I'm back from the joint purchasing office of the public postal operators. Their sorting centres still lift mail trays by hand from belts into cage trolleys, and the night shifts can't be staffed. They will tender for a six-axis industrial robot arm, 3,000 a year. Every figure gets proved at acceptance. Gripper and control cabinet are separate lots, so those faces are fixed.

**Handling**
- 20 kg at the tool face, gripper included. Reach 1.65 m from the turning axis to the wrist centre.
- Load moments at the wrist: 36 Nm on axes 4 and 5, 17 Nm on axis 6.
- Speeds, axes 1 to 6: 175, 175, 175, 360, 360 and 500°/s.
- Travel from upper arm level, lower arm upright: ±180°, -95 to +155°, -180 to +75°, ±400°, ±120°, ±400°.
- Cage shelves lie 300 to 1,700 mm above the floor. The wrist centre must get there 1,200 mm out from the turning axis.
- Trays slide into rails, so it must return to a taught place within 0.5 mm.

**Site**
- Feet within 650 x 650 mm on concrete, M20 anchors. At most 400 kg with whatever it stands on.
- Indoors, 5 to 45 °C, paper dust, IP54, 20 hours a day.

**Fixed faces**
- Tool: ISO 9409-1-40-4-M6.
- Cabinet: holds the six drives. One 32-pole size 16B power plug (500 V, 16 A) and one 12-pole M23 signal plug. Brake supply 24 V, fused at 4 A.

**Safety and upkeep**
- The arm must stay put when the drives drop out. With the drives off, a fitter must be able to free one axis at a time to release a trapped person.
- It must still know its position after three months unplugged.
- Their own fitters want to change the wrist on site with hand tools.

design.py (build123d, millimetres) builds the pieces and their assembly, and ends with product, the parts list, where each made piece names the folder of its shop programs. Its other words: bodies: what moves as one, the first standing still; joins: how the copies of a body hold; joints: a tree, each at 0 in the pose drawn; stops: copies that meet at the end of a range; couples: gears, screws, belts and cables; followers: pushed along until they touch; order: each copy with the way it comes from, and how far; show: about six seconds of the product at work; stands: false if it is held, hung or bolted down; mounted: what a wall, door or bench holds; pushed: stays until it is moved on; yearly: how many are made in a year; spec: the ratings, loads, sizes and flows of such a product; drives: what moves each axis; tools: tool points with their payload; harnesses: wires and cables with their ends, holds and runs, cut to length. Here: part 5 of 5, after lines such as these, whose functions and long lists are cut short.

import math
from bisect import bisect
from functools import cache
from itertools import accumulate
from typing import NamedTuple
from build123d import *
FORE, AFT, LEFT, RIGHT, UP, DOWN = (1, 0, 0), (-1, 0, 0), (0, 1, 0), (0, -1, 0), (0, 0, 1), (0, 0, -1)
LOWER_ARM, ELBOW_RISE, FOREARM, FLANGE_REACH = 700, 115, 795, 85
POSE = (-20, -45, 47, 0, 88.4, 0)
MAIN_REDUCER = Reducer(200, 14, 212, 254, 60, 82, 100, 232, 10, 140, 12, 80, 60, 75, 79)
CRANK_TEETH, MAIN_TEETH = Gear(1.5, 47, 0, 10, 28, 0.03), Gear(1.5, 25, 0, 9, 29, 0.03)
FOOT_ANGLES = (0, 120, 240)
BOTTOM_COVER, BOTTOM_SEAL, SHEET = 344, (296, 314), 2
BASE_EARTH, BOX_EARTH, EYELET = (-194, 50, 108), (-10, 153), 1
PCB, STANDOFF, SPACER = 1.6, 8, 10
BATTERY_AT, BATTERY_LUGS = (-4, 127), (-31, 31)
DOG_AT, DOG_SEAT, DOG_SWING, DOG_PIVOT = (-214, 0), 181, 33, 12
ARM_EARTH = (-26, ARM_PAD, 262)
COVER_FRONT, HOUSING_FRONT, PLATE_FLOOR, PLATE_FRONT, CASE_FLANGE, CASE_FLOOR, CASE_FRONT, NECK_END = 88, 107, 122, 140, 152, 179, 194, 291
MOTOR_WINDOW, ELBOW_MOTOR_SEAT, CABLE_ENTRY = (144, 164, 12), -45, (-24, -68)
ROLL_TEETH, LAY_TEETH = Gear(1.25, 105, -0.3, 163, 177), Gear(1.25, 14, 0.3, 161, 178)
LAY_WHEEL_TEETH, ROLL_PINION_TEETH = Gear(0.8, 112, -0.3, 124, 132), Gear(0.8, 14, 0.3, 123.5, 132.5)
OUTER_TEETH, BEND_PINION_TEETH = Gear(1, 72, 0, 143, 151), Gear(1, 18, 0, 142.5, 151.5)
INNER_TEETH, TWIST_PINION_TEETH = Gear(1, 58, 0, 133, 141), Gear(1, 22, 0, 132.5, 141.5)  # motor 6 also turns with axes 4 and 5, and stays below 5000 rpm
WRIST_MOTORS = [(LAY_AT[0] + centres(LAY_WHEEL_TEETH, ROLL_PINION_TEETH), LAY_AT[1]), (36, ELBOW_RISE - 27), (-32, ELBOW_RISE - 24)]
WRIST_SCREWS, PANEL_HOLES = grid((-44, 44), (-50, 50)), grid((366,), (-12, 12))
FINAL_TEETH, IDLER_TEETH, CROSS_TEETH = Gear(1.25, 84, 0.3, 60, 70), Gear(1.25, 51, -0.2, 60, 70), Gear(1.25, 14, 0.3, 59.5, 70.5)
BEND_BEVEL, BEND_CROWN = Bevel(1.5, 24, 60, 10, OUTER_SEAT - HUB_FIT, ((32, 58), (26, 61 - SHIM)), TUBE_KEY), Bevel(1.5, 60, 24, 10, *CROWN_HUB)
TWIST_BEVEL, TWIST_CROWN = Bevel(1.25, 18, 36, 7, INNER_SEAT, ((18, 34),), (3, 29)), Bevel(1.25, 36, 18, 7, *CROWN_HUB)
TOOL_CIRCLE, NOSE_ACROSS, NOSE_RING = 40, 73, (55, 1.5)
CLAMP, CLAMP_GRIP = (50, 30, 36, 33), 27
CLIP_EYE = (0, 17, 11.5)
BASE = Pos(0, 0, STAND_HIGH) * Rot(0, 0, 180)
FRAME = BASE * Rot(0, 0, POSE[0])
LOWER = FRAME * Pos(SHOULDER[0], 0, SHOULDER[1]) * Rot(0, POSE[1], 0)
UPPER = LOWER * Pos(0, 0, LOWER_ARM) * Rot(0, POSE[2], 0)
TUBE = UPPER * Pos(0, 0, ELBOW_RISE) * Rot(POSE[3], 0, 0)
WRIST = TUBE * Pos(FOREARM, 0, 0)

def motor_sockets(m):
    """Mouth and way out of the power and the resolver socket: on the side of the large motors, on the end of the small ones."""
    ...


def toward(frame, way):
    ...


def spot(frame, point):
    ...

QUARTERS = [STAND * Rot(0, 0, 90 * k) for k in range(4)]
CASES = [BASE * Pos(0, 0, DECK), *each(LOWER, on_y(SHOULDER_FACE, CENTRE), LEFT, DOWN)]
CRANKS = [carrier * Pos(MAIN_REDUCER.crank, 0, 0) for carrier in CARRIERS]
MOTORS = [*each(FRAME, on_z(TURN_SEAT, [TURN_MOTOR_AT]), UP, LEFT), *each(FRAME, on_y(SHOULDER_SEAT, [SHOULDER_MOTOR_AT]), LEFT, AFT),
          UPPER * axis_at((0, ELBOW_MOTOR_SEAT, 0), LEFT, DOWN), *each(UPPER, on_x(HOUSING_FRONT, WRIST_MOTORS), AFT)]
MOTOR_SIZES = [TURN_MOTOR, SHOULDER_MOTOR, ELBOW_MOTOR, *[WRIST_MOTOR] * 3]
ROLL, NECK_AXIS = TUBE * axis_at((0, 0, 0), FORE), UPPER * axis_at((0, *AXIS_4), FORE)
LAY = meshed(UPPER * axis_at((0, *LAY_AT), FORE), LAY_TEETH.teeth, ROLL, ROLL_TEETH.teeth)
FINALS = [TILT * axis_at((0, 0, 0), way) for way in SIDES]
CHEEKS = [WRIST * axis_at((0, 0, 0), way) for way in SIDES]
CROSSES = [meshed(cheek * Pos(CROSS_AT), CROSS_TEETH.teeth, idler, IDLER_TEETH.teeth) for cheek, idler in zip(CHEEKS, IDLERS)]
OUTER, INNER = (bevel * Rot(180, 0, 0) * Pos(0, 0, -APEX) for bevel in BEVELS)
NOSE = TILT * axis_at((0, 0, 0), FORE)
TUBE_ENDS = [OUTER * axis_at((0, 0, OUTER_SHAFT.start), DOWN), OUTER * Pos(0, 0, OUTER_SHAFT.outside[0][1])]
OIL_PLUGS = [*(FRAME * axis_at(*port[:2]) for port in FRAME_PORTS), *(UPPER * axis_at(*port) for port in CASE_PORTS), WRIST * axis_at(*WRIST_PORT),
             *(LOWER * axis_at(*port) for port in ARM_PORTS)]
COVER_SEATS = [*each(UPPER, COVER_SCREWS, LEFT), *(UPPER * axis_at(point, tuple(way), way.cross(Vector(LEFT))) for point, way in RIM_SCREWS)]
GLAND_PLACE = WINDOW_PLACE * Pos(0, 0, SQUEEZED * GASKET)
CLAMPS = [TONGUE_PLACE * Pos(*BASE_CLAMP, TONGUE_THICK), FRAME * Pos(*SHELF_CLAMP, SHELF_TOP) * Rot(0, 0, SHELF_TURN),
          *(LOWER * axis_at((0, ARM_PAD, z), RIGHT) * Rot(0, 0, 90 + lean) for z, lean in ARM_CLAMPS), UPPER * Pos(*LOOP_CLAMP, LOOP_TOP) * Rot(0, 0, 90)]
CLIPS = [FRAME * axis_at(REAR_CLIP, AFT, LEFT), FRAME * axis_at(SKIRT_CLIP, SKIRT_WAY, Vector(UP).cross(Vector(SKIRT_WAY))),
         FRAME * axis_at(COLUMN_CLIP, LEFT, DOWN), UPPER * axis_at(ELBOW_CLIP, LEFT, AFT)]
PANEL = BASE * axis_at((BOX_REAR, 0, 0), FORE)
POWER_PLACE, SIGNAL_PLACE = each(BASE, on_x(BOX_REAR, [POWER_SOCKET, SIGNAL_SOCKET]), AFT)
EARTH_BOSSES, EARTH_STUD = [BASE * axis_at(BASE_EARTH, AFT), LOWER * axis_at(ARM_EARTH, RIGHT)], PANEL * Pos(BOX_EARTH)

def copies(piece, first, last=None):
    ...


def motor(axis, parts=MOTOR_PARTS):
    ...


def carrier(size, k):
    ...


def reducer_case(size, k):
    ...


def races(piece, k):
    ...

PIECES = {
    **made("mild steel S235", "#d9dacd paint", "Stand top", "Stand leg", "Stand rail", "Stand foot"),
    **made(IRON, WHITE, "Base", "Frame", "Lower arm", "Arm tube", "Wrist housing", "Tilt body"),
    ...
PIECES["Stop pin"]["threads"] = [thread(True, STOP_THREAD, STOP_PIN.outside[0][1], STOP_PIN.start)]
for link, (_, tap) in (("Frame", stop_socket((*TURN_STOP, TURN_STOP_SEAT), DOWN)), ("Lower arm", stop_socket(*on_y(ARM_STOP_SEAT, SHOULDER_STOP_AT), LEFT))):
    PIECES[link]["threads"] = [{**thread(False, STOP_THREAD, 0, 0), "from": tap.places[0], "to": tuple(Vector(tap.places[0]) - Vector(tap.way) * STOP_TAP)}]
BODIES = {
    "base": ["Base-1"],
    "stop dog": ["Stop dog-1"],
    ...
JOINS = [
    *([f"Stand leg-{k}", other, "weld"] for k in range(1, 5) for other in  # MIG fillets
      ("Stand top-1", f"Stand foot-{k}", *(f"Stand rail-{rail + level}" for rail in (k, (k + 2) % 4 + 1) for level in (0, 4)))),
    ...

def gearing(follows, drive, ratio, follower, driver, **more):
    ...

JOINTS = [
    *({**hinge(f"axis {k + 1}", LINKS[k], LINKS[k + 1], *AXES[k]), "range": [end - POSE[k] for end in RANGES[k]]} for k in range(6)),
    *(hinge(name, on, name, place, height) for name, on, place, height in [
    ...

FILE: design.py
# The wrist is coupled: axis 4 also turns rotors 5 and 6, and axis 5 the twist train. Each couple gives its own axis's share only
COUPLES = [
    gearing("crank 1", "axis 1", -MAIN_REDUCER.pins, "Main reducer crank-1", "Main reducer carrier-1", unit=True),
    gearing("crank 2", "axis 2", MAIN_REDUCER.pins, "Main reducer crank-2", "Main reducer bearing-3", unit=True),
    *(gearing(f"rotor {k}", f"crank {k}", -CRANK_TEETH.teeth / MAIN_TEETH.teeth, f"Main pinion-{k}", f"Crank wheel-{k}") for k in (1, 2)),
    gearing("rotor 3", "axis 3", 140, "Elbow reducer input-1", "Elbow reducer carrier-1", unit=True),
    gearing("layshaft", "axis 4", -ROLL_TEETH.teeth / LAY_TEETH.teeth, "Layshaft-1", "Roll wheel-1"),
    gearing("rotor 4", "layshaft", LAY_WHEEL_TEETH.teeth / ROLL_PINION_TEETH.teeth, "Roll pinion-1", "Lay wheel-1"),
    gearing("bend idler", "axis 5", -FINAL_TEETH.teeth / IDLER_TEETH.teeth, "Idler-1", "Tilt wheel-1"),
    gearing("bend cross shaft", "bend idler", -IDLER_TEETH.teeth / CROSS_TEETH.teeth, "Cross shaft-1", "Idler-1"),
    gearing("outer shaft", "bend cross shaft", -BEND_CROWN.teeth / BEND_BEVEL.teeth, "Bend bevel pinion-1", "Bend bevel wheel-1"),
    gearing("rotor 5", "outer shaft", OUTER_TEETH.teeth / BEND_PINION_TEETH.teeth, "Bend pinion-1", "Outer wheel-1"),
    gearing("twist wheel", "axis 6", -1, "Mitre gear-1", "Mitre gear-2"),
    gearing("twist idler", "twist wheel", -FINAL_TEETH.teeth / IDLER_TEETH.teeth, "Idler-2", "Twist wheel-1"),
    gearing("twist cross shaft", "twist idler", -IDLER_TEETH.teeth / CROSS_TEETH.teeth, "Cross shaft-2", "Idler-2"),
    gearing("inner shaft", "twist cross shaft", TWIST_CROWN.teeth / TWIST_BEVEL.teeth, "Twist bevel pinion-1", "Twist bevel wheel-1"),
    gearing("rotor 6", "inner shaft", INNER_TEETH.teeth / TWIST_PINION_TEETH.teeth, "Twist pinion-1", "Inner wheel-1"),
]
# Motor torque x ratio (148, 148, 140, 60, 60, 32) x 0.85, within what reducers and teeth bear: rated and peak in N m, degrees a second
RATINGS = ((800, 2400, 175), (1225, 3000, 175), (412, 1030, 175), (70, 150, 360), (60, 90, 360), (30, 45, 500))


# ======== Order of assembly

def put(names, frame=None, way=UP, travel=80):
    step = {"put": [names] if isinstance(names, str) else names}
    return step if frame is None else {**step, "from": toward(frame, way), "travel": travel}


def lead(name, frame, *moves):
    return {"put": [name], "path": [toward(frame, move) for move in moves]}


def group(name, first, *steps):
    return {"group": name, "steps": [put(first), *steps]}


def motor_steps(axis, screws):
    place, o_ring = MOTORS[axis - 1], motor(axis, ("O-ring",))
    on_pilot, on_face = ([put(o_ring, place, DOWN, 120)], []) if axis < 4 else ([], [put(o_ring, place)])
    return [group(f"motor {axis}", motor(axis), put(BODIES[f"rotor {axis}"][1], place, DOWN), *on_pilot),
            *on_face, put(f"@motor {axis}", place, UP, 300 if axis == 3 else 120), put(screws, place, UP, 260)]


def reducer_group(k):
    return group(f"reducer {k}", [*reducer_case("Main", k), *carrier("Main", k), f"Main reducer crank-{k}"], put(f"Main reducer O-ring-{k}", CASES[k - 1], DOWN),
                 *(put(f"Crank {piece}-{k}", CRANKS[k - 1]) for piece in ("O-ring", "wheel", "washer", "screw")))


def plug_steps(first, last):
    return [put(f"Oil plug-{k}", OIL_PLUGS[k - 1]) for k in range(first, last + 1)]


def clamp_steps(k, name):
    return [put(name, CLAMPS[k]), put(copies("Clamp screw", 2 * k + 1, 2 * k + 2), CLAMPS[k])]


def cheek_steps(k, train):
    cheek = CHEEKS[k - 1]
    return [put(f"Tilt seal-{k}", cheek),
            group(f"cross shaft {k}", f"Cross shaft-{k}", put(races("Cross", k), cheek, DOWN), put(f"Crown shim-{k}", cheek, DOWN), put(f"Hub key-{k + 1}", CROSSES[k - 1], FORE)),
            lead(f"{train} bevel wheel-1", cheek, (0, 0, -20 if k == 1 else -8), (-130, 0, 0)), put(f"@cross shaft {k}", cheek),
            put(f"Bearing retainer-{k}", cheek), put(copies("Retainer screw", 2 * k - 1, 2 * k), cheek)]


def journal_steps(k):
    """A tilt bearing is pressed onto its journal on the bench, with the journal's head on the anvil."""
    return [put(names, FINALS[k - 1], DOWN) for names in (f"Tilt shim-{k}", races("Tilt", k), f"Journal O-ring-{k}")]


def cover_steps(k):
    cheek = CHEEKS[k - 1]
    return [group(f"idler {k}", f"Idler-{k}", put(races("Idler", k), cheek), put(f"Idler snap ring-{k}", cheek), put(f"Idler pin-{k}", cheek, DOWN), put(f"Pin snap ring-{k}", cheek)),
            put(f"@idler {k}", cheek), put(f"Idler screw-{k}", cheek),
            put(f"Side gasket-{k}", cheek), put(f"Side cover-{k}", cheek), put(copies("Side cover screw", 8 * k - 7, 8 * k), cheek)]


ORDER = [
    group("stand", "Stand top-1", put(copies("Stand leg", 1, 4), BASE, DOWN),
          *(put([f"Stand rail-{k}", f"Stand rail-{k + 4}"], quarter, LEFT) for k, quarter in enumerate(QUARTERS, 1)), put(copies("Stand foot", 1, 4), BASE, DOWN)),
    put("@stand"), put(copies("Guide bush", 1, 2), BASE),
    group("frame", "Frame-1", put("Cable guard-1", FRAME, DOWN), put("Stop pin-1", FRAME, DOWN), *plug_steps(1, 6)),
    group("bottom", "Bottom cover-1", put("Bottom seal-1", BASE)),
    reducer_group(1),
    group("pedestal", "Base-1", *(put(name, BASE) for name in ("Stop dog-1", "Dog screw-1")), *(put([f"Dog buffer stud-{k}", f"Dog buffer-{k}"], BASE) for k in (1, 2)),
          put("@reducer 1", BASE, UP, 120), put(copies("Base ring screw", 1, 12), BASE, UP, 120),
          put("@frame", BASE, UP, 180), put(copies("Carrier screw", 1, 9), BASE, DOWN, 240),
          put("@bottom", BASE, DOWN), put(copies("Bottom screw", 1, 6), BASE, DOWN)),
    put("@pedestal", BASE),
    *(lead(f"Foot {piece}-{k}", BASE * Rot(0, 0, angle), (0, 0, 66), (160, 0, 0)) for k, angle in enumerate(FOOT_ANGLES, 1) for piece in ("washer", "screw")),
    *motor_steps(1, copies("Main motor screw", 1, 4)),
    reducer_group(2), put("@reducer 2", FRAME, RIGHT, 160), put(copies("Carrier screw", 10, 18), FRAME, RIGHT, 140),
    *motor_steps(2, copies("Main motor screw", 5, 8)),
    group("lower arm", "Lower arm-1", put("Stop pin-2", LOWER, LEFT), put("Shoulder damper-1", LOWER, LEFT),
          put(["Elbow damper core-1", "Elbow damper-1"], LOWER, LEFT), put("Damper screw-1", LOWER, LEFT), *plug_steps(10, 11)),
    put("@lower arm", LOWER, RIGHT, 140), put(copies("Shoulder ring screw", 1, 11), LOWER, RIGHT, 140),
    group("outer shaft", "Outer shaft-1", put(races("Shaft", 2), OUTER), put("Bevel shim-1", OUTER), put("Tube key-2", OUTER, FORE), put("Bend bevel pinion-1", OUTER),
          *(put(f"{piece}-{k}", end) for k, end in enumerate(TUBE_ENDS, 1) for piece in ("Inner seal", "Bush shim", "Shaft bush"))),
    group("tube", "Roll spindle-1", put("Spindle seal-1", ROLL, DOWN), put("Tube O-ring-1", ROLL), put("Arm tube-1", ROLL), put(copies("Spindle screw", 1, 8), ROLL, DOWN, 170),
          put(races("Roll", 2), ROLL, DOWN, 120), put("Tube seal-1", ROLL), put("@outer shaft", ROLL, UP, 500)),
    group("layshaft", "Layshaft-1", put("Hub key-1", LAY, FORE), put("Lay wheel-1", LAY, DOWN), put(races("Lay", 1), LAY, DOWN)),
    group("motor plate", "Motor plate-1", put("@layshaft", ROLL)),
    group("inner shaft", "Inner shaft-1", put("Twist bevel pinion-1", INNER), put("Shaft pin-2", INNER, FORE)),
    group("tube unit", "Gearcase-1", put("Lay needle bearing-1", ROLL, DOWN), put("Roll seal-1", ROLL), put("@tube", ROLL, UP, 170), put(races("Roll", 1), ROLL, DOWN),
          put("Roll shim-1", ROLL, DOWN), put("Roll wheel-1", ROLL, DOWN), put(copies("Roll wheel screw", 1, 8), ROLL, DOWN), put(races("Shaft", 1), ROLL, DOWN),
          lead("Tube key-1", OUTER, (6, 0, 0), (0, 0, -60)), put("Outer wheel-1", ROLL, DOWN),
          put("@inner shaft", ROLL, UP, 540), put("Inner wheel-1", ROLL, DOWN), put("Shaft pin-1", INNER, FORE),
          put(copies("Gearcase dowel", 1, 2), ROLL, DOWN), *plug_steps(7, 8), put("@motor plate", ROLL, DOWN, 100),
          *(step for k in range(3) for step in motor_steps(4 + k, copies("Wrist motor screw", 4 * k + 1, 4 * k + 4)))),
    group("nose cap", "Nose cap-1", put("Flange seal-1", NOSE)),
    group("flange", "Tool flange-1", put("@nose cap", NOSE, DOWN), put(races("Flange", 1), NOSE, DOWN), put(races("Flange", 2), NOSE, DOWN),
          *(put(name, NOSE, DOWN) for name in ("Flange shim-1", "Mitre gear-2", "Flange washer-1", "Flange screw-1"))),
    group("tilt", "Tilt body-1", put("Nose shim-1", NOSE), put("Nose O-ring-1", NOSE), put("@flange", NOSE), put(copies("Nose screw", 1, 6), NOSE)),
    group("trunnion", "Trunnion-1", *journal_steps(2), put(races("Twist", 1), FINALS[1], DOWN), put("Twist wheel-1", FINALS[1], UP, 120),
          *(put(name, FINALS[1], DOWN, 100) for name in ("Twist shim-1", "Mitre gear-1", "Twist spacer-1"))),
    group("tilt wheel", "Tilt wheel-1", *journal_steps(1), put(races("Tail", 1), FINALS[0], DOWN)),
    group("wrist", "Wrist housing-1", *cheek_steps(1, "Bend"), *cheek_steps(2, "Twist"), put("@tilt", WRIST, FORE, 140),
          put("@tilt wheel", FINALS[0]), put(copies("Trunnion screw", 1, 6), FINALS[0]), put("@trunnion", FINALS[1], UP, 120), put(copies("Trunnion screw", 7, 12), FINALS[1]),
          put("Tail washer-1", FINALS[0]), put("Tail screw-1", FINALS[0]), *cover_steps(1), *cover_steps(2), *plug_steps(9, 9)),
    group("reducer 3", [*reducer_case("Elbow", 1), *carrier("Elbow", 1)], put("Elbow case O-ring-1", UPPER, RIGHT), put("Elbow carrier O-ring-1", UPPER, LEFT)),
    group("upper arm", "Elbow housing-1", put(copies("Carrier pin", 1, 3), UPPER, RIGHT), put("@reducer 3", UPPER, RIGHT),
          put(copies("Elbow carrier screw", 1, 9), UPPER, RIGHT), *motor_steps(3, copies("Elbow motor screw", 1, 4)),
          put("@tube unit", UPPER, FORE, 200), put(copies("Gearcase screw", 1, 6), UPPER, FORE, 120),
          put("Tube O-ring-2", ROLL), put("@wrist", ROLL), *(lead(f"Wrist screw-{k}", TUBE, (-34, 0, 0), (0, y, z)) for k, (y, z) in enumerate(WRIST_SCREWS, 1))),
    put("@upper arm", UPPER, LEFT), put(copies("Elbow ring screw", 1, 11), LOWER, RIGHT, 100),
    group("shelf", "Frame shelf-1", put(copies("Clamp nut", 3, 4), FRAME, DOWN)), put("@shelf", FRAME, RIGHT), put(copies("Bracket screw", 1, 2), FRAME, RIGHT),
    group("loop bracket", "Loop bracket-1", put(copies("Clamp nut", 5, 6), UPPER, DOWN)), put("@loop bracket", UPPER, FORE), put(copies("Bracket screw", 3, 4), UPPER, FORE),
    put(["Trunk gland-1", "Trunk gland gasket-1"], FRAME, RIGHT, 40), put(copies("Gland screw", 1, 4), FRAME, RIGHT, 40), put("Earth screw-2", LOWER, RIGHT),
    put("Cable gland-1", UPPER, FORE), *(step for k in range(1, 5) for step in clamp_steps(k, f"Arm clamp-{k}")),
    *(put(f"{piece}-{k}", clip, UP, 40) for k, clip in enumerate(CLIPS, 1) for piece in ("Cable clip", "Clip screw")),
    group("brake board", "Brake board-1", put(copies("Board spacer", 1, 4), BASE), put(copies("Board screw", 7, 10), BASE, DOWN)),
    group("tongue", "Trunk tongue-1", put(copies("Clamp nut", 1, 2), BASE, DOWN)),

    group("box", "Connector box-1", put(copies("Tongue standoff", 1, 4), BASE, DOWN),
          put([*copies("Standoff", 1, 6), "Earth stud-1"], PANEL, DOWN), put([*copies("Socket clinch nut", 1, 4), "Earth nut-1"], PANEL),
          put(["Power socket-1", "Power hood-1"], PANEL, DOWN), put(copies("Socket screw", 1, 4), PANEL, DOWN), put("Signal socket-1", PANEL, DOWN),
          put("Signal socket nut-1", PANEL), put("Measurement board-1", PANEL), put("Battery-1", PANEL), put(copies("Board screw", 1, 6), PANEL),
          lead("@brake board", BASE, (0, 0, -10), (90, 0, 0)), put(copies("Button boot", 1, 6), BASE), put("Button guard-1", BASE), put(copies("Guard screw", 1, 4), BASE),
          put("@tongue", BASE, FORE), *(lead(screw, BASE, (0, 0, 14), (60, 0, 0)) for screw in copies("Tongue screw", 1, 4)), *clamp_steps(0, "Trunk clamp-1")),
    put("Box gasket-1", BASE, AFT), put("Earth screw-1", BASE, AFT), lead("@box", BASE, (-50, 0, 0), (0, 0, 5), (-70, 0, 0)), put(copies("Box screw", 1, 4), BASE, AFT, 110),
    group("rear cover", "Rear cover-1", *(put(f"Cover sleeve-{k}", seat) for k, seat in enumerate(COVER_SEATS, 1)), lead("Cover seal-1", UPPER, (250, -250, 0))),
    put("@rear cover", UPPER, LEFT, 240), *(put(f"Cover screw-{k}", seat, UP, 40) for k, seat in enumerate(COVER_SEATS, 1)),
]


# ======== Wiring
# Drives: six inverters in the controller's cabinet, 3 x 400 V, reach the power socket by the floor cable. Each motor has U, V and W in 600 V wire, and PE:
#   axes 1 and 2 in 1.5 mm2 (5 and 6.5 A, 20 A peak), axis 3 in 1 mm2 (3.8 A, 9 A peak), axes 4 to 6 in 0.75 mm2 (1.5 A, 4.5 A peak).
#   One loop through the six windings' PTCs tells the controller of a hot motor.
# Earth: from the socket's leading PE contact to a welded splice, and from there to the box, the base, the lower arm and each motor;
#   frame and upper arm are earthed through their motors' bare flanges.
# Brakes: 24 V, 3.1 A from the controller, fused there at 4 A, through the power socket to the brake board, and from there a pair of 0.5 mm2 to each motor.
#   RELEASE frees all six while the drives are on; each push button frees one.
#   With the cabinet dead, the battery supplied with the arm feeds contacts 25 and 27 through its own 16B plug. It leaves RELEASE open, so only the buttons free a brake.
# Stop circuit: the two emergency-stop channels in the cabinet open the drives' contactors and drop RELEASE, and the springs set the brakes.
# Resolvers: 24 V, 0.1 A through the signal socket to the measurement board, which excites and reads each resolver over three twisted pairs
#   and reports by RS-422. The screens are earthed at the board. Without 24 V the battery feeds short bursts of the same reading, which keep the turn counts.

def plug(frame, point, way, **words):
    return {**words, "at": spot(frame, point), "out": toward(frame, way)}


def hold(frame, point, way, **words):
    return {**words, "at": spot(frame, point), "along": toward(frame, Vector(way).normalized())}


def via(frame, *points):
    return [spot(frame, point) for point in points]


def sleeved(*run):
    return {"via": list(run), "cover": "sleeve"}


def motor_wires(axis, section, amps, brake_amps):
    return [*([f"{name}{axis}", f"power.{3 * axis - 3 + pin}", f"motor {axis}.{pin}", f"{section} mm2 flex 600 V {colour}", amps]
              for pin, (name, colour) in enumerate(zip("UVW", ("brown", "black", "grey")), 1)),
            ["PE", "earth.1", f"motor {axis}.4", f"{section} mm2 flex green-yellow"],
            [f"BRAKE{axis}", f"brakes.{axis}", f"motor {axis}.5", "0.5 mm2 flex red", brake_amps],
            ["GND", f"brakes.{axis + 6}", f"motor {axis}.6", "0.5 mm2 flex blue", brake_amps],
            [f"PTC{axis}", f"motor {axis}.8", f"motor {axis + 1}.7" if axis < 6 else "power.29", PTC_WIRE]]


def resolver_nets(axis):
    return *(f"{winding}_{end}" for winding in (f"EXC{1 + (axis > 3)}", f"SIN{axis}", f"COS{axis}") for end in "PN"), "SCREEN"


PTC_WIRE = "0.25 mm2 flex white"
BRAKE_AMPS = (0.8, 0.9, 0.5, 0.3, 0.3, 0.3)
BRAKE_FEED, SERIAL_LINK = ("+24V_BRAKE", "RELEASE", "GND"), ("+24V", "GND", "TX_P", "TX_N", "RX_P", "RX_N")
CORE_COLOURS = ("white", "brown", "green", "yellow", "grey", "pink", "black")
CLAMP_EYE = (0, 0, CLAMP[2] / 2)
# The harness is plugged and clamped into the box on the bench, and threaded through the rear opening and the hollow of axis 1. Its coil in the base
# takes that axis's half turn each way, and lets the box come 200 off for service. The halves of clamps, clips and glands are closed after laying
HARNESSES = [
    {"name": "Main harness", "after": "Box gasket-1",
     "ends": {"power": plug(POWER_PLACE, (0, 0, -6), DOWN, on="Power hood-1", drawn="Power socket-1", by="heavy-duty 32", amps=16, after="@box"),
              "earth": hold(BASE, (-250, 45, 92), (3, -2, -1), by="splice"),
              "base earth": plug(BASE, BASE_EARTH, DOWN, on="Earth screw-1", by="ring M6", row=toward(BASE, AFT)),
              "arm earth": plug(LOWER, ARM_EARTH, DOWN, on="Earth screw-2", by="ring M6", row=toward(LOWER, RIGHT)),
              "box earth": plug(EARTH_STUD, (0, 0, SHEET), FORE, on="Earth stud-1", by="ring M4", row=toward(BASE, FORE), after="@box"),
              "brake feed": {"board": "Brake board-1", "ref": "J1"}, "brakes": {"board": "Brake board-1", "ref": "J2"},
              **{f"input {axis}": {"board": "Measurement board-1", "ref": f"J{axis}", "keyed": "axis number on the housing"} for axis in range(1, 7)},
              **{f"{name} {axis}": plug(place, *socket, on=motor(axis)[0], by=kind, row=toward(place, LEFT), keyed="axis number and length of the lead")
                 for axis, (place, m) in enumerate(zip(MOTORS, MOTOR_SIZES), 1)
                 for name, socket, kind in zip(("motor", "resolver"), motor_sockets(m), ("M17 8", "M12 8") if axis < 3 else ("Mini-Fit 2x4", "Micro-Fit 2x4"))}},
     "holds": {"root": hold(CLAMPS[0], Vector(CLAMP_EYE) - (48, 0, 0), FORE), "base": hold(CLAMPS[0], CLAMP_EYE, FORE, by="Trunk clamp-1", after="@box"),
               "window": hold(GLAND_PLACE, (0, 0, 8), UP, by="Trunk gland-1"),
               **{name: hold(CLIPS[k], CLIP_EYE, FORE, by=f"Cable clip-{k + 1}") for k, name in enumerate(("rear", "skirt", "column", "hub"))},
               **{name: hold(CLAMPS[k], CLAMP_EYE, FORE, by=f"Arm clamp-{k}") for k, name in enumerate(("shelf", "arm foot", "arm head", "loop"), 1)},
               "gland": hold(UPPER, (HOUSING_FRONT + 9, *CABLE_ENTRY), AFT, by="Cable gland-1"),
               "elbow": hold(UPPER, (70, *CABLE_ENTRY), AFT, body="elbow"), "wrist": hold(UPPER, (-82, -4, 5), (-1, 0, 3), body="elbow")},
     "runs": [["power", 56, "earth", 76, "root"], ["power", 70, "brake feed"], ["brakes", 130, "root"], *([f"input {axis}", length, "root"] for axis, length in enumerate((102, 102, 97, 94, 94, 99), 1)),
              ["root", 220, *via(BASE, (-170, 60, 50), (-205, 70, 60)), "base earth"], ["earth", 110, "box earth"], ["arm foot", 105, "arm earth"],
              sleeved("root", 48, "base", 1000, *via(BASE, (-90, -35, 50), (-40, -105, 35), (50, -110, 28), (115, -30, 26), (95, 70, 26), (15, 105, 26), (-45, 65, 30),
                                                    (-25, 15, 55), (0, 0, 115), (0, 0, 220)), *via(FRAME, (0, 4, 270), (-3, -16, 300)), "window"),
              sleeved("window", 320, *via(FRAME, (-45, -130, 306), (-120, -115, 285), (-195, -62, 245)), "rear", 195, *via(FRAME, (-195, 62, 238)), "skirt",
                      225, *via(FRAME, (-45, 152, 237), (-5, 150, 265), (12, 105, 302)), "column"),
              sleeved("column", 235, *via(FRAME, (-30, 112, 425), (-100, 145, 468)), "motor 1"), ["column", 248, *via(FRAME, (-30, 107, 425), (-100, 138, 466)), "resolver 1"],
              sleeved("column", 200, *via(FRAME, (-5, 108, 398), (-22, 175, 412)), "motor 2"), ["column", 210, *via(FRAME, (-5, 108, 400), (-12, 175, 422)), "resolver 2"],
              sleeved("window", 105, "shelf", 445, *via(FRAME, (70, -260, 330), (150, -290, 430)), "arm foot", 408, "arm head",
                      460, *via(UPPER, (30, -285, 0), (150, -250, 35), (215, -170, 38)), "loop",
                      265, *via(UPPER, (222, -25, 25), (215, 5, -25), (175, -15, -62)), "gland",
                      46, "elbow", 75, "hub", 126, *via(UPPER, (-55, -12, -50)), "wrist"),
              *(["elbow", length, *via(UPPER, (25, 10, -80), (10, 65, -86)), f"{name} 3"] for name, length in (("motor", 165), ("resolver", 180))),
              *({"via": ["wrist", length, *via(UPPER, (-103, 0.7 * y, z - 25)), f"{name} {axis}"], **({"cover": "sleeve"} if name == "motor" else {})}
                for axis, (y, z), lengths in zip((4, 5, 6), WRIST_MOTORS, ((215, 205), (135, 118), (130, 112))) for name, length in zip(("motor", "resolver"), lengths))],
     "wires": [*(wire for axis, (section, amps) in enumerate(((1.5, 5), (1.5, 6.5), (1, 3), *[(0.75, 1.5)] * 3), 1)
                 for wire in motor_wires(axis, section, amps, BRAKE_AMPS[axis - 1])),
               *([net, f"power.{24 + pin}", f"brake feed.{pin}", f"0.75 mm2 flex {colour}", sum(BRAKE_AMPS)]
                 for pin, (net, colour) in enumerate(zip(BRAKE_FEED, ("red", "orange", "blue")), 1)),
               ["PTC0", "power.28", "motor 1.7", PTC_WIRE], ["PE", "power.PE", "earth.1", "2.5 mm2 flex green-yellow"],
               *(["PE", "earth.1", f"{name} earth.1", "1.5 mm2 flex green-yellow"] for name in ("box", "base", "arm"))],
     "cables": [{"kind": "3x2x0.14 screened robot cable", "from": f"input {axis}", "to": f"resolver {axis}",
                 "cores": [[net, str(pin), str(pin), colour, 0.03] for pin, (net, colour) in enumerate(zip(resolver_nets(axis), CORE_COLOURS), 1)]} for axis in range(1, 7)]},
    {"name": "Signal lead", "after": "Board screw-1",
     "ends": {"socket": plug(SIGNAL_PLACE, (0, 0, -12), DOWN, on="Connector box-1", drawn="Signal socket-1", by="M23 12"), "link": {"board": "Measurement board-1", "ref": "J7"}},
     "runs": [{"via": ["socket", 60, "link"], "cover": "twisted"}],
     "wires": [[net, f"socket.{pin}", f"link.{pin}", f"AWG24 {colour}", 0.1] for pin, (net, colour) in enumerate(zip(SERIAL_LINK, CORE_COLOURS), 1)]},
    {"name": "Battery lead", "after": "Board screw-1",
     "ends": {"battery": plug(PANEL, (*BATTERY_AT, STANDOFF + 18), UP, on="Battery-1", by="lead"), "backup": {"board": "Measurement board-1", "ref": "J8"}},
     "runs": [["battery", 60, "backup"]],
     "wires": [["VBAT", "battery.1", "backup.1", "AWG26 red", 0.01], ["GND", "battery.2", "backup.2", "AWG26 black", 0.01]]},
]


def move(seconds, *angles):
    return {"move": {f"axis {k}": angle - drawn for k, (angle, drawn) in enumerate(zip(angles, POSE), 1)}, "seconds": seconds}


product = {
    "name": "Six-axis industrial robot, 20 kg, 1.65 m",
    "yearly": 3000,
    "pieces": PIECES,
    "bodies": BODIES,
    "joins": JOINS,
    "joints": JOINTS,
    "couples": COUPLES,
    "followers": [{"joint": "stop dog", "between": ["Stop dog-1", "Stop pin-1"], "pushed": True}],
    "stops": [{"joint": "stop dog", "at": side * DOG_SWING, "between": ["Stop dog-1", f"Dog buffer-{k}"]} for k, side in ((1, -1), (2, 1))],
    # The motor of axis 6 turns with axis 4 as well as with axis 5
    "drives": [{"joint": f"axis {axis}", "by": motor(axis, ("stator", "rotor")), "rated": rated, "peak": peak, "speed": speed, "brake": True,
                **({"with": f"axis {axis - 1}"} if axis > 4 else {})} for axis, (rated, peak, speed) in enumerate(RATINGS, 1)],
    "tools": [{"on": "Tool flange-1", "at": spot(NOSE, (0, 0, FLANGE_REACH)), "payload_kg": 20}],
    "harnesses": HARNESSES,
    "order": ORDER,
    "show": [move(1.3, -40, 35, 10, 0, 45, -40), move(0.7, -40, 15, -5, 0, 80, -40), move(1.6, 145, -10, -20, 90, -60, 140),
             move(0.9, 145, 35, -45, 180, -10, 360), move(2, *POSE)],
    "spec": {"grams": 272000 + 82000,
             "mates": [["Tool flange-1", f"PCD {TOOL_CIRCLE}"]],
             "loads": [{"joint": f"axis {axis}", "newton_metres": torque} for axis, torque in ((4, 36), (5, 36), (6, 17))]},
    "stands": False,
    "mounted": copies("Stand foot", 1, 4),
}
